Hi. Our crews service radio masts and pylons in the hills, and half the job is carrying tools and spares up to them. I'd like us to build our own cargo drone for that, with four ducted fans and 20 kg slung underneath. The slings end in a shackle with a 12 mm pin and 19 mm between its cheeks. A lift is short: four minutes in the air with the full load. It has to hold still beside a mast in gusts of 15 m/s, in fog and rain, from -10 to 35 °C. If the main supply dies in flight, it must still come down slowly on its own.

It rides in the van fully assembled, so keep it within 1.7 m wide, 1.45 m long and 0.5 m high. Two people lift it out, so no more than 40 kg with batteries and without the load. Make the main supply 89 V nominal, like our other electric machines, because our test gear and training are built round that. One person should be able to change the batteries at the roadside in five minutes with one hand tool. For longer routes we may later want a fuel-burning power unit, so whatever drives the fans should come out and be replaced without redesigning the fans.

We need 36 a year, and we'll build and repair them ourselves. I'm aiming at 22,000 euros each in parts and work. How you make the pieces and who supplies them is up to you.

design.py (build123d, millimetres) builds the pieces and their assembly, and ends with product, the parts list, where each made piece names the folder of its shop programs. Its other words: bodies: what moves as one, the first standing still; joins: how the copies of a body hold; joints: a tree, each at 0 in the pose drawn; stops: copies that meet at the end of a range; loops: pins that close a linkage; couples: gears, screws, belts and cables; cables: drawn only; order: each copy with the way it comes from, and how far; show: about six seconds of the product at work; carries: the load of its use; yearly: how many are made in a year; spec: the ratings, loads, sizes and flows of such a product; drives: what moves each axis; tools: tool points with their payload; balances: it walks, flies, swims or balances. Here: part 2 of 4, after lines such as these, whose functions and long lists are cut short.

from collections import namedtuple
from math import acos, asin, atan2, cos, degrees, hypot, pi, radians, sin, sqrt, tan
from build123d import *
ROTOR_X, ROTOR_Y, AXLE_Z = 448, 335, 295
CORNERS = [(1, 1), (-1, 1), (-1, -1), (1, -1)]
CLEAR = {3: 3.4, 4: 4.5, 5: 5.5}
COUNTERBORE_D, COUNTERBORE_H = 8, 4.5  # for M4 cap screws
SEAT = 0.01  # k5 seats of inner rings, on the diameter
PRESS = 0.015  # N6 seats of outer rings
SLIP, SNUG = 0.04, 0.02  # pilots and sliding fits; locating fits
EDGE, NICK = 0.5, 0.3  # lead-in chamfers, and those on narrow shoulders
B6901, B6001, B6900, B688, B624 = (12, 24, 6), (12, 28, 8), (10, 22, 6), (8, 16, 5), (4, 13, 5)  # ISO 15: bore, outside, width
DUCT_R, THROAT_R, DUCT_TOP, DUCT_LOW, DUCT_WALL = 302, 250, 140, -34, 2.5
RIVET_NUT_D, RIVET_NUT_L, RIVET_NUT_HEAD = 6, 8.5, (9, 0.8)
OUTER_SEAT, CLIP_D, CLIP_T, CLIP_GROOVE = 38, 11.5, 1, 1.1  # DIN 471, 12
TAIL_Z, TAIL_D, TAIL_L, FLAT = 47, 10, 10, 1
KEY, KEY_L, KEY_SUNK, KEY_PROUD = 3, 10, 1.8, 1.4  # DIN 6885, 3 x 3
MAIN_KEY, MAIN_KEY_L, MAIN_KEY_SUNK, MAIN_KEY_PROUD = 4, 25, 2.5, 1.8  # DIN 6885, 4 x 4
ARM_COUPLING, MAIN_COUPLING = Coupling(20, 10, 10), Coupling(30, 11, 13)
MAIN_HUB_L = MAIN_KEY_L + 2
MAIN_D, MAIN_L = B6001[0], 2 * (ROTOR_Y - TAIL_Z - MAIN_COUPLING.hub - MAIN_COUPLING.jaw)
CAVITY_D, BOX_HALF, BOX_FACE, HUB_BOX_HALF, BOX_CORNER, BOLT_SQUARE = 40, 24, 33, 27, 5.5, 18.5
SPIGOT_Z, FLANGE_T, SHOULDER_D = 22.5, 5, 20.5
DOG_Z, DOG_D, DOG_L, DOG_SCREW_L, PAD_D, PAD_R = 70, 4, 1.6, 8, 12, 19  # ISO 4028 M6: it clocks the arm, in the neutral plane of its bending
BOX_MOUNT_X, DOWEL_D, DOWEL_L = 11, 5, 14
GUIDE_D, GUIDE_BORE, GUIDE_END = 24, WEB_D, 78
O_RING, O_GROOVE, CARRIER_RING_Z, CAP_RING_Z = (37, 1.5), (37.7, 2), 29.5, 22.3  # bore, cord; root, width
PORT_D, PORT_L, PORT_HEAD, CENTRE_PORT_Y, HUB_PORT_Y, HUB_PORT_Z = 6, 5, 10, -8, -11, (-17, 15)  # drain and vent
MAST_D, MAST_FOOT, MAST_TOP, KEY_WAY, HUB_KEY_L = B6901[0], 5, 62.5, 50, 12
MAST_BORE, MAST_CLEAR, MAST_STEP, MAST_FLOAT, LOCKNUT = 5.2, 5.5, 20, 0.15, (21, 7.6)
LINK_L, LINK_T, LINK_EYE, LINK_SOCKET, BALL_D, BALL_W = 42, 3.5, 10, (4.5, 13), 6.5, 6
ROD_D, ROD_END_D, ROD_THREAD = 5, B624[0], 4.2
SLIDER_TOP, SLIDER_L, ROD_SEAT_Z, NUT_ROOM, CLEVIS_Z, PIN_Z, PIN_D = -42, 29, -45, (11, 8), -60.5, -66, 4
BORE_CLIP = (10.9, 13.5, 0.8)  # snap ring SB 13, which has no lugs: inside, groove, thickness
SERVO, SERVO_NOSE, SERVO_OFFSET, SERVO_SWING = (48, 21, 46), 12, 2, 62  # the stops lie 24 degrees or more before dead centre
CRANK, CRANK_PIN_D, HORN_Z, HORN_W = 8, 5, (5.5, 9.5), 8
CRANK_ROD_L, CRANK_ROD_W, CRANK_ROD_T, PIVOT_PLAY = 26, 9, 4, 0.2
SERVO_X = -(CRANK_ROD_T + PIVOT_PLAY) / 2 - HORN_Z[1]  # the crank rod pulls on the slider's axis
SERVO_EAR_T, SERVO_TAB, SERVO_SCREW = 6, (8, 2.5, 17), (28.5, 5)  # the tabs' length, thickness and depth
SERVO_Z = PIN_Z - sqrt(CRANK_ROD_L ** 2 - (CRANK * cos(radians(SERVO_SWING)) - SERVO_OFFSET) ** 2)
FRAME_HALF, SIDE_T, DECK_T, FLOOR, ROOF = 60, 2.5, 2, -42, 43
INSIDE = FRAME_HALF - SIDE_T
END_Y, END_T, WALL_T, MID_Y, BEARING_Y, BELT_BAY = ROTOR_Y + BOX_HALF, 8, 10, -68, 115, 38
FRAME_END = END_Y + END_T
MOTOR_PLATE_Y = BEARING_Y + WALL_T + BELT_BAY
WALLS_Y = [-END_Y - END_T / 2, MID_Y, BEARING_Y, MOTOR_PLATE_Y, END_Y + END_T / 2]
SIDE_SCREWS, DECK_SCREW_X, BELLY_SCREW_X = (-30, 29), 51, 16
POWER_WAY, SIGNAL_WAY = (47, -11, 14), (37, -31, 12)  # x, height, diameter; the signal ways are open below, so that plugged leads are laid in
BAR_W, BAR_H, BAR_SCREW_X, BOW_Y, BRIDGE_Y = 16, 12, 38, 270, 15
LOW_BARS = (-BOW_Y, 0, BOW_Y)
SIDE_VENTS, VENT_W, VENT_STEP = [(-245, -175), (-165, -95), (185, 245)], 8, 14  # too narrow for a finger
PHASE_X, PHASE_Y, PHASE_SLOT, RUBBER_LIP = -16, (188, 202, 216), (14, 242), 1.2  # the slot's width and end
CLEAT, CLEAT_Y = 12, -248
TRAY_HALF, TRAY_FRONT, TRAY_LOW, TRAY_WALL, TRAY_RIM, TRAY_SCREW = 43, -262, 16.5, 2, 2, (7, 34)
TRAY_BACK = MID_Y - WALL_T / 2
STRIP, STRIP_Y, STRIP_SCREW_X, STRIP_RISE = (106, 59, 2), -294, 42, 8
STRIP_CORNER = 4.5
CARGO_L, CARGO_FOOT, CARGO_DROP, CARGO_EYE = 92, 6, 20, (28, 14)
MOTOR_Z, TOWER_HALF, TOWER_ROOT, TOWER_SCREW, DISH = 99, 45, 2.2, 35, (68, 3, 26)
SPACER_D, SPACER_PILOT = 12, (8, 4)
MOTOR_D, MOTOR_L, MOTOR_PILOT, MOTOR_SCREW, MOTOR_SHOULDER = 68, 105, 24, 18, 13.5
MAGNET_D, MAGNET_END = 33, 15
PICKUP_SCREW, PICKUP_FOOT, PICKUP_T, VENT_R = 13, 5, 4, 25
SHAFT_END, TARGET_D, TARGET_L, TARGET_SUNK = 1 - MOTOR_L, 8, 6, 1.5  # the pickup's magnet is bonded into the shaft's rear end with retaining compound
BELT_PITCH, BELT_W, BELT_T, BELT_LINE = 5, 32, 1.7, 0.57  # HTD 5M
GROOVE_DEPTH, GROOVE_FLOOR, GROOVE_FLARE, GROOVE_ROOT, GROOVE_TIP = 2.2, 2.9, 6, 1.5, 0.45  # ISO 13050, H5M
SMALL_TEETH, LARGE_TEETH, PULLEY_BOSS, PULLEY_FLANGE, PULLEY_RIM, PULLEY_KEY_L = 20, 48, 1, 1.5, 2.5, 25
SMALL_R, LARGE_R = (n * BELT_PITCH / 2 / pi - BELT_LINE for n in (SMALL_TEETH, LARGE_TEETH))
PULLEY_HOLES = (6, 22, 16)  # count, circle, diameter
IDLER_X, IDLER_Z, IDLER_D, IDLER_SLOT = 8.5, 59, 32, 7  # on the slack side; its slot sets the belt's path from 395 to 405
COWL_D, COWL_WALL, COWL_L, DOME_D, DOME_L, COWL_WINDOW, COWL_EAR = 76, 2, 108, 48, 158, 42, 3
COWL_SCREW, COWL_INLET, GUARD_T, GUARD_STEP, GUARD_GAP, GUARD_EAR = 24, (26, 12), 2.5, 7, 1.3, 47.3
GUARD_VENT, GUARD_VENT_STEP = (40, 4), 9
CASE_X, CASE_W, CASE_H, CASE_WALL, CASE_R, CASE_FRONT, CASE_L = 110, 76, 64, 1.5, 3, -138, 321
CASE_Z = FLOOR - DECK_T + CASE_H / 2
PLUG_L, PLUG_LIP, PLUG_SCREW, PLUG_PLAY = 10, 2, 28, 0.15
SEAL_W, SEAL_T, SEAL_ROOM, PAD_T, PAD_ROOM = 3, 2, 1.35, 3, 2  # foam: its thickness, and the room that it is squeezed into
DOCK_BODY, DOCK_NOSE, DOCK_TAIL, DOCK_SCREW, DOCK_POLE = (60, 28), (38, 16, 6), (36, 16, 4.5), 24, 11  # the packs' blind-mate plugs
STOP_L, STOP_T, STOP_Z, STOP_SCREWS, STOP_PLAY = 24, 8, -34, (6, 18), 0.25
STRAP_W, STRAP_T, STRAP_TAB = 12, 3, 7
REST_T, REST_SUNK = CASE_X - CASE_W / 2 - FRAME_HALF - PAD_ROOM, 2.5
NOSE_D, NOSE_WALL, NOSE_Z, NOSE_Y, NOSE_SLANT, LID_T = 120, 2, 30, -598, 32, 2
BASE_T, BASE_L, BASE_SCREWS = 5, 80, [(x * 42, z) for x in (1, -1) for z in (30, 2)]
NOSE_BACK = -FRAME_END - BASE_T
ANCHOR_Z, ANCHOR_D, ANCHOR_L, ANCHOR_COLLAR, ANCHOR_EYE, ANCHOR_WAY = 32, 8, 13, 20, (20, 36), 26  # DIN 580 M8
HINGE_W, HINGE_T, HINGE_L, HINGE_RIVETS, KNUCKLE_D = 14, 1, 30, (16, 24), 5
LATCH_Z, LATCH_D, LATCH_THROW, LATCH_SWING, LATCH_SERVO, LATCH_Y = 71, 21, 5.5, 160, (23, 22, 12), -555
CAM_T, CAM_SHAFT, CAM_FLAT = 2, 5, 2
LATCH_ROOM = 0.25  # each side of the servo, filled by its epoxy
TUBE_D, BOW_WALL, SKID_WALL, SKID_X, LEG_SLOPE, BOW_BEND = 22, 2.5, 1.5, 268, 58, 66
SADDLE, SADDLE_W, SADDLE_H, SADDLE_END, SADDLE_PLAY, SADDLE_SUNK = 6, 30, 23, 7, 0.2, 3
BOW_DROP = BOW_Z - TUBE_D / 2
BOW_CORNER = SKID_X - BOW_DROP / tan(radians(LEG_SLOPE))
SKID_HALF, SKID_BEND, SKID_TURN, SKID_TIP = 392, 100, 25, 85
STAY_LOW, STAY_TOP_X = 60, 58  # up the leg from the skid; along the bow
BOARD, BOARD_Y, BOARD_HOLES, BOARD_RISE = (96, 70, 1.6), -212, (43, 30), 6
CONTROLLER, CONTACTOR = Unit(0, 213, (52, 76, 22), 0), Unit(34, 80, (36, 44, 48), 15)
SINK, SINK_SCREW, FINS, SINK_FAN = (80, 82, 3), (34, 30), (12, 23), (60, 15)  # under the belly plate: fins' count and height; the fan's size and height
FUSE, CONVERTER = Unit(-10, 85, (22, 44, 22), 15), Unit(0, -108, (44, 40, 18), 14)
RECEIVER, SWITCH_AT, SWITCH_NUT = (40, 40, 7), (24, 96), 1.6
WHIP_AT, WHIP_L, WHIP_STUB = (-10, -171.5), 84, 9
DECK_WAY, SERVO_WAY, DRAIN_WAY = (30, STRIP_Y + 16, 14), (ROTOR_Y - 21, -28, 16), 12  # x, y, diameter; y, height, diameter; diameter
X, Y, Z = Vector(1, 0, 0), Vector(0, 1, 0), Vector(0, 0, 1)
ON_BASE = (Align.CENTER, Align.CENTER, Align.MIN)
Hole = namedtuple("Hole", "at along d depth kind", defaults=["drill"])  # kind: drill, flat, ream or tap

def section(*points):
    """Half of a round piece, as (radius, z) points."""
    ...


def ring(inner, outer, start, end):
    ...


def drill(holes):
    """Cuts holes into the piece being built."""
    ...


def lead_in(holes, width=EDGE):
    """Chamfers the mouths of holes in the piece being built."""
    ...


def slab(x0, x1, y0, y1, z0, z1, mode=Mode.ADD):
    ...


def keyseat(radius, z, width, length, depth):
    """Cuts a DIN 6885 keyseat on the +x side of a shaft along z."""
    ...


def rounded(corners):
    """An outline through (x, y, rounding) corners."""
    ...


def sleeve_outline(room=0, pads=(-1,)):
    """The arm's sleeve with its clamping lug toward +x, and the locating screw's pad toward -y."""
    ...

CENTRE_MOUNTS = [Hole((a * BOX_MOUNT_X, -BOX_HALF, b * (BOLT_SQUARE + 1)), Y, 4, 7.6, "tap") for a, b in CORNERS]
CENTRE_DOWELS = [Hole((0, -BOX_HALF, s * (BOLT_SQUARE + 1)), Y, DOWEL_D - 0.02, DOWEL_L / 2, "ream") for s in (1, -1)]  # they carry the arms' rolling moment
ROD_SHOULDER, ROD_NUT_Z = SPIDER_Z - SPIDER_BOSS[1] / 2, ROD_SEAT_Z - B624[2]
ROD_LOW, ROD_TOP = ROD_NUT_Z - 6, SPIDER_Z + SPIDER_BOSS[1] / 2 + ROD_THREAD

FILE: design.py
ROD = [(0, ROD_LOW), (1.5, ROD_LOW), (ROD_END_D / 2, ROD_LOW + EDGE), (ROD_END_D / 2, ROD_SEAT_Z), (ROD_D / 2, ROD_SEAT_Z), (ROD_D / 2, ROD_SHOULDER),
       (ROD_END_D / 2, ROD_SHOULDER), (ROD_END_D / 2, ROD_TOP - EDGE), (1.5, ROD_TOP), (0, ROD_TOP)]


def make_pitch_rod():
    with BuildPart() as rod:
        revolve(section(*ROD), Axis.Z)
    return rod.part


SLIDER_R, SLIDER_LOW, CLIP_TOP = (GUIDE_BORE - SLIP) / 2, SLIDER_TOP - SLIDER_L, ROD_SEAT_Z + BORE_CLIP[2] + 0.1
SLIDER = [(B624[1] / 2 + EDGE, SLIDER_TOP), (SLIDER_R - EDGE, SLIDER_TOP), (SLIDER_R, SLIDER_TOP - EDGE), (SLIDER_R, SLIDER_LOW), (0, SLIDER_LOW), (0, ROD_NUT_Z - NUT_ROOM[1]),
          (NUT_ROOM[0] / 2, ROD_NUT_Z - NUT_ROOM[1]), (NUT_ROOM[0] / 2, ROD_NUT_Z), (B624[1] / 2, ROD_NUT_Z), (B624[1] / 2, ROD_SEAT_Z),
          (BORE_CLIP[1] / 2, ROD_SEAT_Z), (BORE_CLIP[1] / 2, CLIP_TOP), (B624[1] / 2, CLIP_TOP), (B624[1] / 2, SLIDER_TOP - EDGE)]
SLIDER_PIN = [Hole((-GUIDE_BORE / 2, 0, PIN_Z), X, PIN_D - SNUG, GUIDE_BORE + 1, "ream")]
CLEVIS_W = CRANK_ROD_T + PIVOT_PLAY


def make_slider():
    """The rod's bearing sits in its top; its foot is forked for the crank rod."""
    with BuildPart() as slider:
        revolve(section(*SLIDER), Axis.Z)
        slab(-CLEVIS_W / 2, CLEVIS_W / 2, -GUIDE_BORE, GUIDE_BORE, SLIDER_LOW, CLEVIS_Z, Mode.SUBTRACT)
        drill(SLIDER_PIN)
    return slider.part


SERVO_Y = SERVO[0] / 2 - SERVO_NOSE - SERVO_OFFSET  # the middle of its case
SERVO_FACE = -BOX_FACE - FLANGE_T - SERVO_EAR_T
SERVO_PLATE_T, SERVO_STEP = SERVO_X - SERVO_TAB[2] - SERVO_TAB[1] - SERVO_FACE, -BOX_HALF - EDGE
SERVO_TAPS = [Hole((SERVO_Y + a * SERVO_SCREW[0], SERVO_Z + b * SERVO_SCREW[1], SERVO_PLATE_T), -Z, 3, 7, "tap") for a, b in CORNERS]
SERVO_EARS = [Hole((s * BOLT_SQUARE, -BOLT_SQUARE, SERVO_EAR_T), -Z, CLEAR[4], SERVO_EAR_T + 1) for s in (1, -1)]


def servo_window():
    with BuildSketch() as sketch:
        with Locations((SERVO_Y, SERVO_Z)):
            RectangleRounded(SERVO[0] + 0.6, SERVO[1] + 0.6, 2)
    return sketch.sketch


def servo_plate_outline():
    ear, edge, right = -BOLT_SQUARE + 6, BOLT_SQUARE + 6, SERVO_Y + SERVO_SCREW[0] + 5
    low, high = SERVO_Z - SERVO[1] / 2 - 4, SERVO_Z + SERVO[1] / 2 + 6
    fork = [(13, ear, 2), (13, SERVO_STEP, 4), (17, SERVO_STEP - 8, 8), (17, high, 5)]
    return rounded([(-edge, low, 4), (right, low, 4), (right, high - 4, 4), (edge, high + 12, 8), (edge, ear, 4), *fork, *[(-x, y, r) for x, y, r in fork[::-1]], (-edge, ear, 4)])


def make_servo_plate():
    """Hangs from the carrier's two lower screws."""
    with BuildPart() as plate:
        extrude(servo_plate_outline(), SERVO_PLATE_T)
        extrude(servo_window(), SERVO_PLATE_T, mode=Mode.SUBTRACT)
        slab(-BOX_FACE, BOX_FACE, SERVO_STEP, 0, SERVO_EAR_T, SERVO_PLATE_T, Mode.SUBTRACT)
        drill(SERVO_TAPS + SERVO_EARS)
    return plate.part


# ================================================================ belt stage
BAY_Y = BEARING_Y + (WALL_T + BELT_BAY) / 2
MAIN_SEATS = [(MID_Y - WALL_T / 2, MID_Y - WALL_T / 2 + B6001[2]), (BEARING_Y + WALL_T / 2 - B6001[2], MOTOR_PLATE_Y - WALL_T / 2 + B6001[2])]
MAIN_KEYS = [BAY_Y] + [s * (MAIN_L - MAIN_HUB_L) / 2 for s in (-1, 1)]
MAIN_R = (MAIN_D - SLIP) / 2
MAIN_END = [(0, MAIN_L / 2), (MAIN_R - NICK, MAIN_L / 2), (MAIN_R, MAIN_L / 2 - 3 * NICK)]
MAIN_PROFILE = MAIN_END + [(r, -z) for r, z in MAIN_END[::-1]]


def make_main_shaft():
    """Along z, the nose end down; on their keys the hubs slide clear of the gearboxes, so that the belt stage lifts out."""
    with BuildPart() as shaft:
        revolve(section(*MAIN_PROFILE), Axis.Z)
        for seat in MAIN_SEATS:
            revolve(ring(0, MAIN_D + SEAT, *seat), Axis.Z)
        for z in MAIN_KEYS:
            keyseat(MAIN_D / 2, z, MAIN_KEY, MAIN_KEY_L, MAIN_KEY_SUNK)
    return shaft.part


SPACER_TAPS = [Hole((0, 0, z), way, 4, 11.5, "tap") for z, way in ((-SPACER_PILOT[1], Z), (BELT_BAY + SPACER_PILOT[1], -Z))]
PILOT_R = (SPACER_PILOT[0] - SNUG) / 2
SPACER_END = [(0, -SPACER_PILOT[1]), (PILOT_R - EDGE, -SPACER_PILOT[1]), (PILOT_R, EDGE - SPACER_PILOT[1]), (PILOT_R, 0), (SPACER_D / 2, 0)]
SPACER = SPACER_END + [(r, BELT_BAY - z) for r, z in SPACER_END[::-1]]


def make_tower_spacer():
    """Its pilots hold the two plates' bearing seats in line."""
    with BuildPart() as spacer:
        revolve(section(*SPACER), Axis.Z)
        drill(SPACER_TAPS)
    return spacer.part


TOWER_CORNERS = [(a * TOWER_SCREW, MOTOR_Z + b * TOWER_SCREW) for a, b in CORNERS]
COWL_SCREWS = [(a * TOWER_SCREW, MOTOR_Z + b * COWL_SCREW) for a, b in CORNERS]


def make_cowl():
    """Guards the motor and the speed pickup; cooling air enters under the dome and leaves by the window below. Along -z from the motor plate."""
    def skin(wall):
        r, dome = COWL_D / 2 - wall, DOME_D / 2 - wall
        return Plane.XZ.location * rounded([(0, 0, 0), (r, 0, 0), (r, -COWL_L + wall - 3, 5 - wall), (dome, -COWL_L - 8 + wall, 3), (dome, -DOME_L + wall, dome - 5), (0, -DOME_L + wall, 0)])

    with BuildPart() as cowl:
        revolve(skin(0), Axis.Z)
        with BuildSketch():
            RectangleRounded(2 * TOWER_SCREW + 12, 2 * TOWER_SCREW + 12, 6)
            with GridLocations(2 * TOWER_SCREW, 2 * TOWER_SCREW, 2, 2):
                Circle(COUNTERBORE_D / 2, mode=Mode.SUBTRACT)
            cut_circles([(x, y - MOTOR_Z) for x, y in COWL_SCREWS], CLEAR[3])
        extrude(amount=-COWL_EAR)
        revolve(skin(COWL_WALL), Axis.Z, mode=Mode.SUBTRACT)
        with BuildSketch(Plane.XZ):
            with Locations((0, -COWL_L / 2)):
                RectangleRounded(COWL_WINDOW, COWL_L - 16, 6)
        extrude(amount=COWL_D, mode=Mode.SUBTRACT)  # the top stays closed against rain
        with BuildSketch(*[Plane.XZ.rotated((0, 0, a)) for a in (-50, 0, 50)]):
            with Locations((0, -COWL_L - 24)):
                SlotOverall(*COWL_INLET, rotation=90)
        extrude(amount=DOME_D, mode=Mode.SUBTRACT)
        for width, end in ((COWL_WINDOW, -COWL_L / 2), (COWL_INLET[1], -COWL_L - 24)):  # open below, so that it slides past the motor's and the pickup's leads
            slab(-width / 2, width / 2, -COWL_D, 0, end, 0, Mode.SUBTRACT)
    return cowl.part


def make_belt_guard():
    """Closes the belt bay flush with the towers, and its four ears lie under the decks' screws."""
    def hood(wall):
        half = [(FRAME_HALF - wall, ROOF, 0), (FRAME_HALF - wall, ROOF + GUARD_STEP - wall, 3 - wall), (TOWER_HALF - wall, ROOF + GUARD_STEP - wall, 2 + wall), (TOWER_HALF - wall, MOTOR_Z + TOWER_HALF - wall, 8 - wall)]
        return rounded(half + [(-x, y, r) for x, y, r in half[::-1]])

    length, reach = BELT_BAY - 2 * GUARD_GAP, GUARD_GAP + WALL_T / 2
    with BuildPart() as guard:
        extrude(hood(0), length)
        with BuildSketch(Plane.XZ.offset(-ROOF - DECK_T)):
            with Locations((0, length / 2)):
                RectangleRounded(2 * FRAME_HALF, length + 2 * reach + 9, 3)
                Rectangle(2 * GUARD_EAR, 2 * BELT_BAY, mode=Mode.SUBTRACT)
                Rectangle(2 * FRAME_HALF, length, mode=Mode.SUBTRACT)
        extrude(amount=DECK_T - GUARD_STEP)
        extrude(hood(GUARD_T), length, mode=Mode.SUBTRACT)
        with BuildSketch(Plane.YZ):
            with Locations((MOTOR_Z, length / 2)), GridLocations(0, GUARD_VENT_STEP, 1, 3):
                SlotOverall(*GUARD_VENT)
        extrude(amount=TOWER_HALF, both=True, mode=Mode.SUBTRACT)
        drill([Hole((s * DECK_SCREW_X, ROOF + GUARD_STEP, z), -Y, CLEAR[3], GUARD_STEP) for s in (1, -1) for z in (-reach, length + reach)])
    return guard.part


# ================================================================ frame; cross walls lie in x and y, their front face at the top
def wall_outline(tower=False, ways=True):
    top, (x, y, d) = MOTOR_Z + TOWER_HALF, SIGNAL_WAY
    head = [(TOWER_HALF, ROOF, TOWER_ROOT), (TOWER_HALF, top, 8), (-TOWER_HALF, top, 8), (-TOWER_HALF, ROOF, TOWER_ROOT)] * tower
    notches = [corner for at in (-x, x) for corner in ((at - d / 2, FLOOR, 1), (at - d / 2, y + d / 2, 5), (at + d / 2, y + d / 2, 5), (at + d / 2, FLOOR, 1))] * ways
    return rounded([(-INSIDE, FLOOR, 0), *notches, (INSIDE, FLOOR, 0), (INSIDE, ROOF, 0), *head, (-INSIDE, ROOF, 0)])


def edge_taps(thick):
    z = thick / 2
    taps = [Hole((s * INSIDE, y, z), -X * s, 4, 8.5, "tap") for s in (1, -1) for y in SIDE_SCREWS]
    taps += [Hole((s * BELLY_SCREW_X, FLOOR, z), Y, 4, 9, "tap") for s in (1, -1)]
    return taps + [Hole((s * DECK_SCREW_X, ROOF, z), -Y, 3, 7, "tap") for s in (1, -1)]


def through(points, d, thick=WALL_T):
    return [Hole((x, y, thick), -Z, d, thick + 1) for x, y in points]


def bearing_pocket(y, bearing, from_front):
    """A bearing's seat with a shoulder for its outer ring."""
    _, outside, width = bearing
    return [Hole((0, y, WALL_T * from_front), -Z if from_front else Z, outside - PRESS, width, "flat")] + through([(0, y)], outside - 4)


def bearing_seats(holes):
    return [h for h in holes if h.kind == "flat" and h.d > 20 and h.depth < WALL_T]


def spacer_seats(from_front):
    return [Hole((x, y, WALL_T * from_front), -Z if from_front else Z, SPACER_PILOT[0], SPACER_PILOT[1] + EDGE, "flat") for x, y in TOWER_CORNERS]


CABLE_WAYS = through([(s * POWER_WAY[0], POWER_WAY[1]) for s in (1, -1)], POWER_WAY[2])
END_HOLES = through([(h.at[0], h.at[2]) for h in CENTRE_MOUNTS], CLEAR[4], END_T)
END_HOLES += [Hole(h.at, -Z, COUNTERBORE_D, COUNTERBORE_H, "flat") for h in END_HOLES] + [Hole((x, y, END_T), -Z, 4, END_T + 2, "tap") for x, y in BASE_SCREWS]
END_HOLES += [Hole((0, h.at[2], END_T), -Z, DOWEL_D + 0.02, END_T + 1, "ream") for h in CENTRE_DOWELS] + [Hole((0, ANCHOR_Z, END_T), -Z, ANCHOR_D, END_T + 3, "tap")]
MID_HOLES = bearing_pocket(0, B6001, True) + CABLE_WAYS + through([(31, 19), (-31, 19)], 24) + [Hole((s * TRAY_SCREW[0], TRAY_SCREW[1], WALL_T), -Z, 3, WALL_T + 2, "tap") for s in (1, -1)]
TOWER_HOLES = CABLE_WAYS + through(TOWER_CORNERS, CLEAR[4])
BEARING_PLATE_HOLES = TOWER_HOLES + bearing_pocket(0, B6001, False) + bearing_pocket(MOTOR_Z, B6900, False)
MOTOR_SCREWS = [(a * MOTOR_SCREW, MOTOR_Z + b * MOTOR_SCREW) for a, b in CORNERS]
MOTOR_PLATE_HOLES = TOWER_HOLES + bearing_pocket(0, B6001, True) + through(MOTOR_SCREWS, CLEAR[4]) + [Hole((0, MOTOR_Z, WALL_T), -Z, MOTOR_PILOT, WALL_T, "flat")]
MOTOR_PLATE_HOLES += [Hole((x, y, WALL_T), -Z, COUNTERBORE_D, COUNTERBORE_H, "flat") for x, y in MOTOR_SCREWS] + [Hole((x, y, WALL_T), -Z, 3, WALL_T + 2, "tap") for x, y in COWL_SCREWS]


def idler_slot():
    with BuildSketch() as sketch:
        with Locations((IDLER_X, IDLER_Z)):
            SlotCenterToCenter(IDLER_SLOT, CLEAR[5])
    return sketch.sketch


def make_end_bulkhead():
    with BuildPart() as wall:
        extrude(wall_outline(ways=False), END_T)
        drill(END_HOLES + edge_taps(END_T))
    return wall.part


def make_mid_bulkhead():
    with BuildPart() as wall:
        extrude(wall_outline(), WALL_T)
        drill(MID_HOLES + edge_taps(WALL_T))
        lead_in(bearing_seats(MID_HOLES))
    return wall.part


def make_bearing_plate():
    """Carries the main shaft and the outer end of the motor's shaft."""
    with BuildPart() as wall:
        extrude(wall_outline(True), WALL_T)
        extrude(idler_slot(), WALL_T, mode=Mode.SUBTRACT)
        with BuildSketch(Plane.XY.offset(WALL_T)):
            with Locations((0, MOTOR_Z)):
                Circle(DISH[0] / 2)
                Circle(DISH[2] / 2 + 2, mode=Mode.SUBTRACT)
        extrude(amount=-DISH[1], mode=Mode.SUBTRACT)
        drill(BEARING_PLATE_HOLES + spacer_seats(False) + edge_taps(WALL_T))
        lead_in(bearing_seats(BEARING_PLATE_HOLES))
    return wall.part


def make_motor_plate():
    with BuildPart() as wall:
        extrude(wall_outline(True), WALL_T)
        extrude(idler_slot(), WALL_T, mode=Mode.SUBTRACT)
        drill(MOTOR_PLATE_HOLES + spacer_seats(True) + edge_taps(WALL_T))
        lead_in(bearing_seats(MOTOR_PLATE_HOLES))
    return wall.part


BAR_TAPS = [Hole((s * BAR_SCREW_X, 0, BAR_H / 2), -Z, 5, BAR_H + 2, "tap") for s in (1, -1)] + [Hole((s * INSIDE, 0, 0), -X * s, 4, 8.5, "tap") for s in (1, -1)]
BARS = [(y, FLOOR + BAR_H / 2) for y in LOW_BARS] + [(BRIDGE_Y, ROOF - BAR_H / 2)]


def make_cross_bar():
    with BuildPart() as bar:
        Box(2 * INSIDE, BAR_W, BAR_H)
        drill(BAR_TAPS)
    return bar.part


def cut_circles(points, d):
    with Locations(*points):
        Circle(d / 2, mode=Mode.SUBTRACT)


SIDE_POINTS = [(y, z) for y in WALLS_Y for z in SIDE_SCREWS] + BARS
CASE_MID = CASE_FRONT + CASE_L / 2
STOP_Y = CASE_L / 2 + PLUG_LIP + STOP_PLAY
STOP_POINTS = [(CASE_MID + e * (STOP_Y + y), STOP_Z) for e in (1, -1) for y in STOP_SCREWS]
DOCK_POINTS = [(CASE_MID + e * DOCK_SCREW, CASE_Z) for e in (1, -1)]
CLEAT_POINT = (CLEAT_Y, ROOF - CLEAT / 2)
SERVO_LEADS = [(s * SERVO_WAY[0], SERVO_WAY[1]) for s in (1, -1)]
DECK_LEADS = [(s * DECK_WAY[0], DECK_WAY[1]) for s in (1, -1)]


def side_outline():
    with BuildSketch() as sketch:
        with Locations((0, (ROOF + FLOOR) / 2)):
            Rectangle(2 * FRAME_END, ROOF - FLOOR)
        for y in (-ROTOR_Y, ROTOR_Y):
            add(Pos(y, 0) * Rot(0, 0, -90) * sleeve_outline(0.4, (1, -1)), mode=Mode.SUBTRACT)
        for start, end in SIDE_VENTS:
            with Locations(((start + end) / 2, -6)), GridLocations(0, VENT_STEP, 1, 3):
                SlotOverall(end - start, VENT_W, mode=Mode.SUBTRACT)
        cut_circles(SIDE_POINTS + STOP_POINTS + DOCK_POINTS, CLEAR[4])
        cut_circles([CLEAT_POINT], CLEAR[3])
        with Locations((CASE_MID, CASE_Z)):
            RectangleRounded(DOCK_TAIL[0] + 0.6, DOCK_TAIL[1] + 0.6, 3, mode=Mode.SUBTRACT)
        cut_circles(SERVO_LEADS, SERVO_WAY[2])  # for the servo leads and their plugs
    return sketch.sketch


def make_side_plate():
    with BuildPart() as plate:
        extrude(side_outline(), SIDE_T)
    return plate.part


SCREWED_UNITS = [CONTACTOR, FUSE, CONVERTER]
UNIT_SCREWS = [(u.x, u.y + s * u.screws) for u in SCREWED_UNITS for s in (1, -1)]
BOARD_POSTS = [(a * BOARD_HOLES[0], BOARD_Y + b * BOARD_HOLES[1]) for a, b in CORNERS]
BELLY_POINTS = [(s * BELLY_SCREW_X, y) for y in WALLS_Y for s in (1, -1)]
DECK_POINTS = [(s * DECK_SCREW_X, y) for y in WALLS_Y for s in (1, -1)]
STRIP_POSTS = [(s * STRIP_SCREW_X, STRIP_Y) for s in (1, -1)]
STRIP_CORNERS = [(s * (STRIP[0] / 2 - STRIP_CORNER), STRIP_Y - STRIP[1] / 2 + STRIP_CORNER) for s in (1, -1)]
CLEAT_TOPS = [(s * (INSIDE - CLEAT / 2), CLEAT_Y) for s in (1, -1)]
SINK_POINTS = [(a * SINK_SCREW[0], CONTROLLER.y + b * SINK_SCREW[1]) for a, b in CORNERS]
POST_M3, POST_M4, CLINCH_M4 = 4.2, 7.1, 5.4  # the holes of self-clinching standoffs and nuts


def belly_outline():
    with BuildSketch() as sketch:
        Rectangle(2 * FRAME_HALF, 2 * FRAME_END)
        cut_circles(BELLY_POINTS + UNIT_SCREWS, CLEAR[4])
        cut_circles([(s * BAR_SCREW_X, y) for y in LOW_BARS for s in (1, -1)], CLEAR[5])
        cut_circles(BOARD_POSTS, POST_M3)
        cut_circles(SINK_POINTS, CLINCH_M4)
        cut_circles([WHIP_AT], 6.2)
        cut_circles([(0, e * (ROTOR_Y - CENTRE_PORT_Y)) for e in (1, -1)], DRAIN_WAY)  # under the gearboxes' drain plugs
        with Locations((CONTROLLER.x, CONTROLLER.y)):
            RectangleRounded(CONTROLLER.size[0] + 1, CONTROLLER.size[1] + 1, 3, mode=Mode.SUBTRACT)
        with Locations((31, BAY_Y), (-31, BAY_Y)), GridLocations(VENT_STEP, 0, 2, 1):
            SlotOverall(BELT_BAY - 8, VENT_W, rotation=90, mode=Mode.SUBTRACT)  # air for the belt
        with Locations(*[(s * 24, e * (BOW_Y + 42)) for s in (1, -1) for e in (1, -1)]), GridLocations(VENT_STEP, 0, 3, 1):
            SlotOverall(50, VENT_W, rotation=90, mode=Mode.SUBTRACT)  # drains and cooling air
    return sketch.sketch


def make_belly_plate():
    with BuildPart() as plate:
        extrude(belly_outline(), DECK_T)
    return plate.part


def deck_outline(end, wall):
    """A deck from the frame's end to the belt bay, forked round the tower."""
    way = 1 if end > 0 else -1
    fork, throat = wall - way * (WALL_T / 2 + 1), wall + way * (WALL_T / 2 + 0.3)
    half = [(FRAME_HALF, end, 0), (FRAME_HALF, fork, 0), (TOWER_HALF + TOWER_ROOT, fork, 0), (TOWER_HALF + TOWER_ROOT, throat, 0)]
    with BuildSketch() as sketch:
        add(rounded((half + [(-x, y, r) for x, y, r in half[::-1]])[::-way]))
        cut_circles([p for p in DECK_POINTS if (p[1] - BAY_Y) * way > 0], CLEAR[3])
    return sketch.sketch


def front_deck_outline():
    with BuildSketch() as sketch:
        add(deck_outline(-FRAME_END, BEARING_Y))
        with Locations((0, (TRAY_FRONT + TRAY_BACK) / 2)):  # only the tray's opening; the rest keeps rain off the electronics
            RectangleRounded(2 * TRAY_HALF + 0.6, TRAY_BACK - TRAY_FRONT + 0.6, 3, mode=Mode.SUBTRACT)
        cut_circles([(s * BAR_SCREW_X, BRIDGE_Y) for s in (1, -1)], CLEAR[5])
        cut_circles(STRIP_POSTS, POST_M4)
        cut_circles(STRIP_CORNERS, POST_M3)
        cut_circles(CLEAT_TOPS, CLEAR[3])
        cut_circles(DECK_LEADS, DECK_WAY[2])  # for the receiver's and the latch's leads
        cut_circles([SWITCH_AT], 6.2)
        cut_circles(BOARD_POSTS, 4)  # under the tray's rim, for the key that turns the board's screws
    return sketch.sketch


def phase_slot(room=0):
    """Open toward the tower, so that the deck slides past the motor's leads."""
    with BuildSketch() as sketch:
        with Locations((PHASE_X, (MOTOR_PLATE_Y + PHASE_SLOT[1]) / 2 - PHASE_SLOT[0])):
            SlotOverall(PHASE_SLOT[1] - MOTOR_PLATE_Y + 2 * (PHASE_SLOT[0] + room), PHASE_SLOT[0] + 2 * room, rotation=90)
    return sketch.sketch


def rear_deck_outline():
    with BuildSketch() as sketch:
        add(deck_outline(FRAME_END, MOTOR_PLATE_Y))
        add(phase_slot(), mode=Mode.SUBTRACT)
    return sketch.sketch


def make_front_deck():
    with BuildPart() as plate:
        extrude(front_deck_outline(), DECK_T)
    return plate.part


def make_rear_deck():
    with BuildPart() as plate:
        extrude(rear_deck_outline(), DECK_T)
    return plate.part


def make_tray():
    """Open equipment tray, hung in the deck by its rim."""
    length, top = TRAY_BACK - TRAY_FRONT, ROOF + DECK_T
    with BuildPart() as tray:
        with BuildSketch(Plane.XY.offset(TRAY_LOW)):
            RectangleRounded(2 * TRAY_HALF, length, 4)
        extrude(amount=top - TRAY_LOW)
        with BuildSketch(Plane.XY.offset(top)):
            RectangleRounded(2 * TRAY_HALF + 2 * TRAY_RIM, length + 2 * TRAY_RIM, 4 + TRAY_RIM)
        extrude(amount=TRAY_RIM)
        with BuildSketch(Plane.XY.offset(TRAY_LOW + TRAY_WALL)):
            RectangleRounded(2 * TRAY_HALF - 2 * TRAY_WALL, length - 2 * TRAY_WALL, 2)
        extrude(amount=top, mode=Mode.SUBTRACT)
        drill([Hole((s * TRAY_SCREW[0], length / 2, TRAY_SCREW[1]), -Y, CLEAR[3], TRAY_WALL + 1) for s in (1, -1)])
    return tray.part


def strip_outline():
    with BuildSketch() as sketch:
        RectangleRounded(*STRIP[:2], 2)
        cut_circles([(x, 0) for x, _ in STRIP_POSTS], CLEAR[4])
        cut_circles([(x, y - STRIP_Y) for x, y in STRIP_CORNERS], CLEAR[3])
    return sketch.sketch


def make_antenna_cover():
    with BuildPart() as strip:
        extrude(strip_outline(), STRIP[2])
    return strip.part


CARGO_HOLES = [Hole((s * BAR_SCREW_X, -CARGO_FOOT, 0), Y, CLEAR[5], CARGO_FOOT + 1) for s in (1, -1)] + [Hole((0, -CARGO_DROP, BAR_W / 2), -Z, CARGO_EYE[1], BAR_W + 1)]


def cargo_outline():
    r = CARGO_EYE[0] / 2
    half = [(CARGO_L / 2, 0, 0), (CARGO_L / 2, -CARGO_FOOT, 1), (r + 14, -CARGO_FOOT, 7), (r, -CARGO_DROP, 7), (r - 3, -CARGO_DROP - r, 10)]
    return rounded(half[::-1] + [(-x, y, c) for x, y, c in half])


def make_cargo_eye():
    """Hangs under the centre of mass."""
    with BuildPart() as eye:
        extrude(cargo_outline(), BAR_W / 2, both=True)
        drill(CARGO_HOLES)
    return eye.part


# ================================================================ side boxes
CASE_SCREWS = [(a * PLUG_SCREW, b * (CASE_L - PLUG_L + SEAL_W) / 2) for a, b in CORNERS]
CASE_HOLES = [Hole((x, y, s * CASE_H / 2), -Z * s, CLEAR[3], CASE_WALL + 1) for s in (1, -1) for x, y in CASE_SCREWS]
PACK = (CASE_W - 2 * CASE_WALL - 0.6, CASE_L - 2 * PLUG_L - 1, CASE_H - 2 * CASE_WALL - PAD_ROOM)


def dock_outline(room=0):
    with BuildSketch() as sketch:
        RectangleRounded(DOCK_NOSE[0] + 2 * room, DOCK_NOSE[1] + 2 * room, 4 + room)
    return sketch.sketch


def make_battery_box():
    """Along y, the plug's window toward -x; it has the caps' holes above and below, and so serves either side. Box and pack are swapped and charged as one."""
    with BuildPart() as case:
        with BuildSketch(Plane.XZ):
            RectangleRounded(CASE_W, CASE_H, CASE_R)
            offset(amount=-CASE_WALL, mode=Mode.SUBTRACT)
        extrude(amount=CASE_L / 2, both=True)
        extrude(Plane.YZ.location * dock_outline(1), -CASE_W, mode=Mode.SUBTRACT)
        drill(CASE_HOLES)
    return case.part


PLUG_W, PLUG_H = (size - 2 * CASE_WALL - 2 * PLUG_PLAY for size in (CASE_W, CASE_H))
PLUG_TAPS = [Hole((s * PLUG_SCREW, PLUG_H / 2, (PLUG_L - SEAL_W) / 2), -Y, 3, 7.5, "tap") for s in (1, -1)]

def plug_pocket():
    with BuildSketch() as sketch:
        with Locations((0, -4)):
            RectangleRounded(PLUG_W - 10, PLUG_H - 18, 7)
    return sketch.sketch


def seal_seat():
    """The plug's inner end, stepped down for the gasket; the screws lie outside it."""
    with BuildSketch() as sketch:
        RectangleRounded(CASE_W - 2 * CASE_WALL - 2 * SEAL_ROOM, CASE_H - 2 * CASE_WALL - 2 * SEAL_ROOM, 0.3)
    return sketch.sketch


def make_box_cap():
    with BuildPart() as cap:
        with BuildSketch():
            RectangleRounded(CASE_W, CASE_H, CASE_R)
        extrude(amount=-PLUG_LIP)
        with BuildSketch():
            RectangleRounded(PLUG_W, PLUG_H, CASE_R)
        extrude(amount=PLUG_L - SEAL_W)
        extrude(seal_seat(), PLUG_L)
        extrude(plug_pocket(), PLUG_L, mode=Mode.SUBTRACT)
        drill(PLUG_TAPS)
    return cap.part


STRAP_IN, STRAP_OUT = FRAME_HALF + STRAP_T / 2, CASE_X + (CASE_W + STRAP_T) / 2
STRAP_TOP, STRAP_LOW = CASE_Z + (CASE_H + STRAP_T) / 2, CASE_Z - (CASE_H + STRAP_T) / 2
STRAP_PATH = [(STRAP_IN, SIDE_SCREWS[1] + STRAP_TAB), (STRAP_IN, STRAP_TOP), (STRAP_OUT, STRAP_TOP), (STRAP_OUT, STRAP_LOW), (BELLY_SCREW_X - STRAP_TAB, STRAP_LOW)]
STRAP_HOLES = [Hole((FRAME_HALF, SIDE_SCREWS[1], 0), X, CLEAR[4], STRAP_T + 1), Hole((BELLY_SCREW_X, FLOOR - DECK_T, 0), -Y, CLEAR[4], STRAP_T + 1)]


def make_box_strap():
    """Carries the box; the foam on the rest presses the box into it."""
    with BuildPart() as strap:
        with BuildLine() as path:
            FilletPolyline(*STRAP_PATH, radius=CASE_R + STRAP_T / 2)
        with BuildSketch(Plane(STRAP_PATH[0], x_dir=X, z_dir=-Y)):
            Rectangle(STRAP_T, STRAP_W)
        sweep(path=path.wire())
        drill(STRAP_HOLES)
    return strap.part


REST_H = CASE_H - 4
REST_HOLES = [Hole((0, SIDE_SCREWS[0] - CASE_Z, REST_T), -Z, CLEAR[4], REST_T + 1), Hole((0, SIDE_SCREWS[0] - CASE_Z, REST_T), -Z, COUNTERBORE_D, REST_SUNK, "flat")]


def make_box_rest():
    with BuildPart() as rest:
        Box(STRAP_W, REST_H, REST_T, align=ON_BASE)
        drill(REST_HOLES)
    return rest.part


STOP_TAPS = [Hole((0, y, STOP_T / 2), X, 4, 7, "tap") for y in STOP_SCREWS]


def stop_outline():
    return rounded([(0, 0, 0), (STOP_L - 4, 0, 2), (STOP_L, 2, 1), (STOP_L, 8, 2), (8, STOP_L, 2), (0, STOP_L, 0)])


def make_box_stop():
    """Stands out from the side plate at a box's end, with a lead-in; it holds the box fore and aft."""
    with BuildPart() as stop:
        extrude(stop_outline(), STOP_T)
        drill(STOP_TAPS)
    return stop.part


# ================================================================ nose; its pieces stand on the tube's axis at the lid
LID = Plane((0, 0, 0), x_dir=X, z_dir=(0, -cos(radians(NOSE_SLANT)), sin(radians(NOSE_SLANT))))
LID_HALF = NOSE_D / 2 / cos(radians(NOSE_SLANT))
NOSE_L, NOSE_TIP = NOSE_BACK - NOSE_Y, -NOSE_D / 2 * tan(radians(NOSE_SLANT))
NOSE_HOLES = [Hole((0, NOSE_TIP + y, -NOSE_D / 2), Z, 3.1, NOSE_WALL + 1) for y in HINGE_RIVETS]


def make_nose_tube():
    with BuildPart() as tube:
        revolve(Rot(-90, 0, 0) * ring(NOSE_D - 2 * NOSE_WALL, NOSE_D, -NOSE_D, NOSE_L), Axis.Y)
        split(bisect_by=LID, keep=Keep.BOTTOM)
        drill(NOSE_HOLES)
    return tube.part


def lid_outline():
    with BuildSketch() as sketch:
        Ellipse(NOSE_D / 2, LID_HALF)
        cut_circles([(0, y - LID_HALF) for y in HINGE_RIVETS], 3.1)
    return sketch.sketch


def make_nose_lid():
    with BuildPart() as lid:
        extrude(lid_outline(), LID_T)
    return lid.part


def make_nose_base():
    """A cup on the end bulkhead; the tube is bonded and banded on it, and the parachute's anchor stands through its floor."""
    r = NOSE_D / 2 - NOSE_WALL - 0.1
    with BuildPart() as base:
        revolve(section((0, 0), (NOSE_D / 2, 0), (NOSE_D / 2, BASE_T), (r, BASE_T), (r, BASE_L + BASE_T - 1), (r - 1, BASE_L + BASE_T), (r - 2.5, BASE_L + BASE_T), (r - 2.5, BASE_T), (0, BASE_T)), Axis.Z)
        drill([Hole((x, y - NOSE_Z, BASE_T), -Z, CLEAR[4], BASE_T + 1) for x, y in BASE_SCREWS] + through([(0, ANCHOR_Z - NOSE_Z)], ANCHOR_WAY, BASE_T))
    return base.part


CAM_REACH = LATCH_Y - NOSE_Y - (LATCH_Z - LATCH_THROW - LATCH_D / 2) * tan(radians(NOSE_SLANT)) + LID_T / cos(radians(NOSE_SLANT)) + 0.1


def cam_outline():
    with BuildSketch() as sketch:
        with Locations((0, -LATCH_THROW)):
            Circle(LATCH_D / 2)
        with BuildSketch(mode=Mode.SUBTRACT):
            Circle(CAM_SHAFT / 2 + 0.05)
            with Locations((0, CAM_FLAT + 0.05)):
                Rectangle(CAM_SHAFT, CAM_SHAFT, align=(Align.CENTER, Align.MIN), mode=Mode.SUBTRACT)
    return sketch.sketch


def make_latch_cam():
    """An eccentric disc on the servo's flat; it lies over the lid's rim until it is turned up."""
    with BuildPart() as cam:
        extrude(cam_outline(), CAM_T)
    return cam.part


def make_latch_mount():
    """A saddle that is bonded on the tube and holds the latch's servo."""
    w, length, h = LATCH_SERVO
    with BuildPart() as mount:
        slab(-w / 2 - 2, w / 2 + 2, 0, length + 2, NOSE_D / 2 - 5, LATCH_Z + h / 2 - 2)
        slab(-w / 2 - LATCH_ROOM, w / 2 + LATCH_ROOM, 0, length, LATCH_Z - h / 2, LATCH_Z + h, Mode.SUBTRACT)
        Cylinder(NOSE_D / 2, 4 * length, rotation=(90, 0, 0), mode=Mode.SUBTRACT)
        slab(-2, 2, length - 1, length + 3, LATCH_Z - 2, LATCH_Z + h, Mode.SUBTRACT)
    return mount.part


# ================================================================ landing gear
LEG_WAY = Vector(cos(radians(LEG_SLOPE)), 0, -sin(radians(LEG_SLOPE)))
STAY_ENDS = [Vector(SKID_X, 0, -BOW_DROP) - LEG_WAY * STAY_LOW, Vector(-STAY_TOP_X, 0, 0)]
BOW_HOLES = [Hole((s * p.X, -TUBE_D / 2, p.Z), Y, CLEAR[5], TUBE_D + 1) for p in STAY_ENDS for s in (1, -1)]  # in the neutral plane only
BOW_HOLES += [Hole((s * SKID_X, -TUBE_D, -BOW_DROP), Y, TUBE_D, 2 * TUBE_D, "flat") for s in (1, -1)]  # the ends are notched to the skids


def tube_section(plane, wall):
    with BuildSketch(plane) as sketch:
        Circle(TUBE_D / 2)
        Circle(TUBE_D / 2 - wall, mode=Mode.SUBTRACT)
    return sketch.sketch


BOW_SHORT = 4  # the tube ends before the skid's axis, which leaves no feather edge


def make_bow():
    foot = Vector(SKID_X, 0, -BOW_DROP) - LEG_WAY * BOW_SHORT
    with BuildPart() as bow:
        with BuildLine() as path:
            FilletPolyline(foot, (BOW_CORNER, 0, 0), (-BOW_CORNER, 0, 0), (-foot.X, 0, foot.Z), radius=BOW_BEND)
        sweep(tube_section(Plane(foot, z_dir=LEG_WAY), BOW_WALL), path.wire())
        drill(BOW_HOLES)
    return bow.part


SKID_KNEE = SKID_HALF + SKID_BEND * tan(radians(SKID_TURN / 2))
SKID_WAY = Vector(0, cos(radians(SKID_TURN)), sin(radians(SKID_TURN)))
SKID_END = Y * SKID_KNEE + SKID_WAY * (SKID_TIP + SKID_KNEE - SKID_HALF)


def make_skid():
    with BuildPart() as skid:
        with BuildLine() as path:
            FilletPolyline(SKID_END, Y * SKID_KNEE, -Y * SKID_KNEE, (0, -SKID_END.Y, SKID_END.Z), radius=SKID_BEND)
        sweep(tube_section(Plane(SKID_END, z_dir=SKID_WAY), SKID_WALL), path.wire())
    return skid.part


SADDLE_BOLT = STAY_TOP_X - BAR_SCREW_X
SADDLE_HOLES = [Hole((0, 0, SADDLE + 2), -Z, 10, SADDLE_SUNK + 2, "flat"), Hole((0, 0, 0), Z, CLEAR[5], SADDLE), Hole((SADDLE_BOLT, -SADDLE_W / 2, SADDLE + TUBE_D / 2), Y, CLEAR[5], SADDLE_W + 1)]


def saddle_outline():
    with BuildSketch() as sketch:
        RectangleRounded(SADDLE_W, SADDLE_H, 1, align=(Align.CENTER, Align.MIN))
        with Locations((0, SADDLE + SADDLE_H)):
            SlotOverall(2 * SADDLE_H, TUBE_D + SADDLE_PLAY, rotation=90, mode=Mode.SUBTRACT)
    return sketch.sketch


def make_tube_saddle():
    """Screwed to a cross bar at z = 0; the bow lies along x in its groove, and the stay's bolt goes through both."""
    with BuildPart() as saddle:
        extrude(Plane.YZ.offset(-SADDLE_END).location * saddle_outline(), SADDLE_BOLT + 2 * SADDLE_END)
        drill(SADDLE_HOLES)
    return saddle.part


def make_board():
    """Servo power, CAN bus, 5 V and the contactor's driver; lacquered against damp once it is tested."""
    with BuildPart() as board:
        with BuildSketch():
            RectangleRounded(*BOARD[:2], 2)
            cut_circles([(x, y - BOARD_Y) for x, y in BOARD_POSTS], 3.2)
        extrude(amount=BOARD[2])
    return board.part


# ================================================================ bought parts
def make_ring(inner, outer, start, end):
    with BuildPart() as part:
        revolve(ring(inner, outer, start, end), Axis.Z)
    return part.part


def make_washer(bore, outside, thick):
    return make_ring(bore, outside, 0, thick)


def make_race(seat, track, width):
    """A bearing's ring; the corners at its seat are broken."""
    corner = seat + (0.3 if track > seat else -0.3)
    with BuildPart() as race:
        revolve(section((track, 0), (corner, 0), (seat, 0.3), (seat, width - 0.3), (corner, width), (track, width)), Axis.Z)
    return race.part


def make_bearing(size):
    """Inner and outer ring."""
    bore, outside, width = size
    race = bore + 0.32 * (outside - bore)
    return make_race(bore / 2, race / 2, width), make_race(outside / 2, race / 2 + 0.25, width)


def make_screw(d, length, head, height, key, shank=0):
    """A socket screw; with shank, a shoulder screw whose shoulder is CRANK_PIN_D across."""
    with BuildPart() as screw:
        neck = [(d / 2, -shank), ((CRANK_PIN_D - SLIP) / 2, -shank), ((CRANK_PIN_D - SLIP) / 2, 0)] if shank else [(d / 2, 0)]
        crown = 0.1 * d if height >= 0.7 * d else 0.75 * height
        top = head / 2 - (crown if height >= 0.7 * d else 0.24 * head)
        revolve(section((0, -length), (0.4 * d, -length), (d / 2, 0.1 * d - length), *neck, (head / 2, 0), (head / 2, height - crown), (top, height), (0, height)), Axis.Z)
        with BuildSketch(Plane.XY.offset(height)):
            RegularPolygon(key / 2, 6, major_radius=False)
        extrude(amount=-0.55 * height, mode=Mode.SUBTRACT)
    return screw.part


def make_set_screw(d, length):
    with BuildPart() as screw:
        revolve(section((0, -length), (0.39 * d, -length), (d / 2, 0.12 * d - length), (d / 2, 0), (0, 0)), Axis.Z)
        with BuildSketch():
            RegularPolygon(d / 4, 6, major_radius=False)
        extrude(amount=-0.39 * length, mode=Mode.SUBTRACT)
    return screw.part


def make_dog_screw():
    shoulder = DOG_L - DOG_SCREW_L
    with BuildPart() as screw:
        revolve(section((0, -DOG_SCREW_L), (DOG_D / 2 - NICK, -DOG_SCREW_L), (DOG_D / 2, NICK - DOG_SCREW_L), (DOG_D / 2, shoulder), (2.5, shoulder), (3, shoulder + EDGE), (3, 0), (0, 0)), Axis.Z)
        with BuildSketch():
            RegularPolygon(1.5, 6, major_radius=False)
        extrude(amount=-3, mode=Mode.SUBTRACT)
    return screw.part


def make_standard_screw(name):
    """ISO 4026, ISO 4762 and ISO 7380, by their names."""
    kind, size = name.split()
    d, length = map(int, size[1:].split("x"))
    if kind == "ISO4026":
        return make_set_screw(d, length)
    heads = {"ISO4762": {3: (5.5, 3, 2.5), 4: (7, 4, 3), 5: (8.5, 5, 4)}, "ISO7380": {3: (5.7, 1.65, 2), 4: (7.6, 2.2, 2.5), 5: (9.5, 2.75, 3)}}
    return make_screw(d, length, *heads[kind][d])


def make_nut(d, flats, height, collar=0, dome=False):
    with BuildPart() as nut:
        with BuildSketch():
            RegularPolygon(flats / 2, 6, major_radius=False)
        extrude(amount=height)
        bevel = 0.06 * flats
        revolve(section((0, 0), (flats / 2, 0), (0.6 * flats, 1.3 * bevel), (0.6 * flats, height - 1.3 * bevel), (flats / 2, height), (0, height)), Axis.Z, mode=Mode.INTERSECT)
        if collar:
            revolve(Plane.XZ.location * rounded([(0, height, 0), (0.47 * flats, height, 0), (0.47 * flats, height + collar, 3.1 if dome else 0.5), (0, height + collar, 0)]), Axis.Z)
        drill([Hole((0, 0, 0), Z, d, 4.8 if dome else height + collar, "flat")])
    return nut.part


def make_locknut():
    with BuildPart() as nut:
        revolve(ring(MAST_D, LOCKNUT[0], 0, 5), Axis.Z)
        revolve(ring(MAST_D, LOCKNUT[0] - 3, 5, LOCKNUT[1]), Axis.Z)
        with PolarLocations(LOCKNUT[0] / 2, 4):
            Box(3, 3, 10, mode=Mode.SUBTRACT)
    return nut.part


def make_circlip(inner, outer, thick=CLIP_T):
    with BuildPart() as clip:
        revolve(ring(inner, outer, 0, thick), Axis.Z, 320)
    return clip.part


def make_shaft_seal(shaft, outside, width):
    """Its lip and its open side look to the oil, at z = 0."""
    r, rim = shaft / 2, outside / 2
    with BuildPart() as seal:
        revolve(section((r + 0.4, 0.3), (r + 1.2, 0.3), (r + 1.2, width - 1), (rim - 0.9, width - 1), (rim - 0.9, 0), (rim, 0), (rim, width - NICK), (rim - NICK, width), (r + 0.4, width), (r, 1)), Axis.Z)
    return seal.part


def make_o_ring():
    with BuildPart() as o_ring:
        Torus(sum(O_RING) / 2, O_RING[1] / 2)
    return o_ring.part


def make_rivet_nut():
    """As set: its head on the wall at z = 0, its shank upset behind the wall."""
    r, (head, height), back = RIVET_NUT_D / 2, RIVET_NUT_HEAD, -DUCT_WALL
    with BuildPart() as nut:
        revolve(section((2.2, height), (head / 2, height), (head / 2, 0), (r, 0), (r, back), (head / 2, back), (head / 2, back - 1.5), (r, back - 1.5), (r, -RIVET_NUT_L),
                        (2, -RIVET_NUT_L), (2, back - 1.5), (2.2, back - 1.5)), Axis.Z)
    return nut.part


def make_clinch_nut():
    with BuildPart() as nut:
        revolve(section((2, -0.9), (CLINCH_M4 / 2, -0.9), (CLINCH_M4 / 2, 0), (3.95, 0), (3.95, 2), (2, 2)), Axis.Z)
    return nut.part


CLEAT_TAPS = [Hole(way * CLEAT / 2, -way, 3, CLEAT, "flat") for way in (X, Z)]


def make_cleat():
    with BuildPart() as cleat:
        Box(CLEAT, CLEAT, CLEAT)
        drill(CLEAT_TAPS)
    return cleat.part


def make_link():
    """Along y from its lower ball; the rod is turned to track the blade."""
    d, reach = LINK_SOCKET
    with BuildPart() as link:
        revolve(Rot(-90, 0, 0) * ring(0, 3, reach, LINK_L - reach), Axis.Y)
        for end in (Pos(), Pos(0, LINK_L) * Rot(0, 0, 180)):
            revolve(end * Rot(-90, 0, 0) * ring(0, d, BALL_D / 2 + EDGE, reach), Axis.Y)
            with BuildSketch(Plane(end * Rot(-90, 0, 0)).offset(reach)):
                RegularPolygon(2.75, 6, major_radius=False)
            extrude(amount=2)
            with Locations(end):
                Cylinder(LINK_EYE / 2, LINK_T)
                Sphere((BALL_D + 0.06) / 2, mode=Mode.SUBTRACT)
    return link.part


def make_link_ball():
    with BuildPart() as ball:
        Sphere(BALL_D / 2)
        Cylinder(2.25, BALL_W)
        Cylinder(BALL_D, BALL_W, mode=Mode.INTERSECT)
        Cylinder(1.55, BALL_W, mode=Mode.SUBTRACT)
    return ball.part


def make_key(width, length):
    """Along z, its underside at x = 0."""
    with BuildPart() as key:
        with BuildSketch(Plane.YZ):
            SlotOverall(length, width, rotation=90)
        extrude(amount=width)
    return key.part


def add_jaws(size, start, length, first, step):
    for angle in range(first, 360, step):
        revolve(Rot(0, 0, angle - 22.5) * ring(0.62 * size.d, size.d, start, start + length), Axis.Z, 45)


def make_coupling_hub(size):
    """Pressed on a shaft with a flat."""
    with BuildPart() as hub:
        revolve(ring(TAIL_D, size.d, 0, size.hub), Axis.Z)
        slab(TAIL_D / 2 - FLAT, TAIL_D / 2 + 1, -TAIL_D / 2, TAIL_D / 2, 0, size.hub)
        add_jaws(size, size.hub, size.jaw - 1, 0, 180)
    return hub.part


MAIN_HUB_TAP = [Hole((MAIN_COUPLING.d / 2, 0, MAIN_COUPLING.hub - MAIN_HUB_L / 2), -X, 4, (MAIN_COUPLING.d - MAIN_D) / 2 - MAIN_KEY_PROUD, "flat")]


def make_main_hub():
    """Keyed; a set screw on the key holds it along the shaft."""
    size = MAIN_COUPLING
    with BuildPart() as hub:
        revolve(ring(MAIN_D, size.d, size.hub - MAIN_HUB_L, size.hub), Axis.Z)
        slab(0, MAIN_D / 2 + MAIN_KEY_PROUD, -MAIN_KEY / 2, MAIN_KEY / 2, size.hub - MAIN_HUB_L, size.hub, Mode.SUBTRACT)
        add_jaws(size, size.hub, size.jaw - 1, 0, 180)
        drill(MAIN_HUB_TAP)
    return hub.part


def make_coupling_insert(size):
    with BuildPart() as insert:
        revolve(ring(0.3 * size.d, 0.62 * size.d, 0, size.jaw), Axis.Z)
        add_jaws(size, 0, size.jaw, 45, 90)
    return insert.part


def toothed(radius, teeth):
    """Round-bottomed grooves with flared flanks and rounded tips."""
    floor, mouth = radius - GROOVE_DEPTH, GROOVE_FLOOR / 2 + (GROOVE_DEPTH + 1) * tan(radians(GROOVE_FLARE))
    groove = rounded([(floor, GROOVE_FLOOR / 2, GROOVE_ROOT), (floor, -GROOVE_FLOOR / 2, GROOVE_ROOT), (radius + 1, -mouth, 0), (radius + 1, mouth, 0)])
    with BuildSketch() as sketch:
        Circle(radius)
        with PolarLocations(0, teeth):
            add(groove, mode=Mode.SUBTRACT)
        fillet([v for v in sketch.vertices() if hypot(v.X, v.Y) > radius - 0.01], GROOVE_TIP)
    return sketch.sketch


def make_pulley(radius, teeth, boss, shaft, key, proud, windows=0):
    """Its flange is at the low end; the two pulleys' flanges guide opposite edges of the belt."""
    low, bore = PULLEY_BOSS + PULLEY_FLANGE, Hole((0, 0, 0), Z, shaft + 0.03, BELT_BAY, "flat")
    with BuildPart() as pulley:
        revolve(ring(0, boss, 0, BELT_BAY), Axis.Z)
        revolve(ring(0, 2 * (radius + PULLEY_RIM), PULLEY_BOSS, low), Axis.Z)
        extrude(Pos(0, 0, low) * toothed(radius, teeth), BELT_BAY - PULLEY_BOSS - low)
        drill([bore] + [Hole(Vector(PULLEY_HOLES[1], 0).rotate(Axis.Z, 360 * (k + 0.5) / windows), Z, PULLEY_HOLES[2], BELT_BAY, "flat") for k in range(windows)])
        lead_in([bore, bore._replace(at=(0, 0, BELT_BAY), along=-Z)])
        slab(0, shaft / 2 + proud, -key / 2, key / 2, 0, BELT_BAY, Mode.SUBTRACT)
    return pulley.part


def belt_loop(lift):
    """Round both pulleys and behind the tension roller, lift above the pulleys' tips."""
    wheels = [(Vector(0, 0), LARGE_R + lift), (Vector(IDLER_X, IDLER_Z), lift - IDLER_D / 2 - BELT_T), (Vector(0, MOTOR_Z), SMALL_R + lift)]
    runs = []
    for (a, ra), (b, rb) in zip(wheels, wheels[1:] + wheels[:1]):
        normal = (b - a).normalized().rotate(Axis.Z, -degrees(acos((ra - rb) / (b - a).length)))
        runs.append((a + normal * ra, b + normal * rb))
    with BuildSketch() as sketch:
        with BuildLine():
            for (start, end), (following, _) in zip(runs, runs[1:] + runs[:1]):
                Line(start, end)
                TangentArc(end, following, tangent=end - start)
        make_face()
    return sketch.sketch


def make_belt():
    """Its back only; the teeth lie in the pulleys' grooves."""
    with BuildPart() as belt:
        extrude(belt_loop(BELT_T), BELT_W / 2, both=True)
        extrude(belt_loop(0), BELT_W / 2, both=True, mode=Mode.SUBTRACT)
    return belt.part


IDLER_TAPS = [Hole((0, 0, z), way, 5, 12, "flat") for z, way in ((0, Z), (BELT_BAY, -Z))]


def make_idler_axle():
    with BuildPart() as axle:
        Cylinder(6, BELT_BAY, align=ON_BASE)
        drill(IDLER_TAPS)
    return axle.part


STATOR_TAPS = [Hole((x, y - MOTOR_Z, 0), -Z, 4, 9, "flat") for x, y in MOTOR_SCREWS] + [Hole((s * PICKUP_SCREW, 0, -MOTOR_L), Z, 3, 8, "flat") for s in (1, -1)]


def make_stator():
    with BuildPart() as stator:
        bore, r, pilot = MOTOR_SHOULDER / 2 + 0.05, MOTOR_D / 2, (MOTOR_PILOT - SLIP) / 2
        revolve(section((bore, 3), (pilot, 3), (pilot, 0), (r - 1, 0), (r, -1), (r, 2 - MOTOR_L), (r - 2, -MOTOR_L), (bore, -MOTOR_L)), Axis.Z)
        revolve(ring(0, MAGNET_D + 1, MAGNET_END - 1 - MOTOR_L, 1 - MAGNET_END), Axis.Z, mode=Mode.SUBTRACT)
        drill(STATOR_TAPS + [Hole(Vector(VENT_R, 0, -MOTOR_L).rotate(Axis.Z, a), Z, 10, MAGNET_END, "flat") for a in range(0, 360, 45)])
    return stator.part


TARGET_SEAT = [Hole((0, 0, SHAFT_END), Z, TARGET_D + 0.1, TARGET_SUNK, "flat")]


def make_motor_rotor():
    r, end = (B6900[0] + SEAT) / 2, WALL_T + BELT_BAY + B6900[2]
    with BuildPart() as rotor:
        revolve(section((0, SHAFT_END), (MOTOR_SHOULDER / 2, SHAFT_END), (MOTOR_SHOULDER / 2, WALL_T), (r, WALL_T), (r, end - EDGE), (r - EDGE, end), (0, end)), Axis.Z)
        revolve(ring(0, MAGNET_D, MAGNET_END - MOTOR_L, -MAGNET_END), Axis.Z)
        drill(TARGET_SEAT)
        lead_in(TARGET_SEAT, NICK)
        keyseat(B6900[0] / 2, WALL_T + BELT_BAY / 2, KEY, PULLEY_KEY_L, KEY_SUNK)
    return rotor.part


def make_pickup():
    """It stands on two feet, clear of the motor's air inlet."""
    feet = [(s * PICKUP_SCREW, 0) for s in (1, -1)]
    with BuildPart() as pickup:
        revolve(ring(0, 36, PICKUP_FOOT, PICKUP_FOOT + PICKUP_T), Axis.Z)
        revolve(ring(0, 18, PICKUP_FOOT, 16), Axis.Z)
        with Locations(*feet):
            Cylinder(3.5, PICKUP_FOOT, align=ON_BASE)
        drill(through(feet, CLEAR[3], PICKUP_FOOT + PICKUP_T))
    return pickup.part


def make_servo_case():
    """The output's axis is z, the case's top at z = 0; it runs toward +x."""
    length, width, height = SERVO
    middle, tab = length / 2 - SERVO_NOSE, -SERVO_TAB[2]
    with BuildPart() as case:
        with BuildSketch():
            with Locations((middle, 0)):
                RectangleRounded(length, width, 2)
        extrude(amount=-height)
        with BuildSketch(Plane.XY.offset(tab)):
            with Locations((middle, 0)):
                RectangleRounded(length + 2 * SERVO_TAB[0], width - 2, 2)
        extrude(amount=-SERVO_TAB[1])
        drill([Hole((middle + a * SERVO_SCREW[0], b * SERVO_SCREW[1], tab), -Z, CLEAR[3], SERVO_TAB[1], "flat") for a, b in CORNERS] + [Hole((0, 0, 0), -Z, 6.06, 8, "flat")])
    return case.part


def make_servo_horn():
    with BuildPart() as horn:
        revolve(ring(0, 6, -8, HORN_Z[0]), Axis.Z)
        with BuildSketch(Plane.XY.offset(HORN_Z[0])):
            with Locations((CRANK / 2, 0)):
                SlotCenterToCenter(CRANK, HORN_W)
            cut_circles([(CRANK, 0)], 4)
        extrude(amount=HORN_Z[1] - HORN_Z[0])
    return horn.part
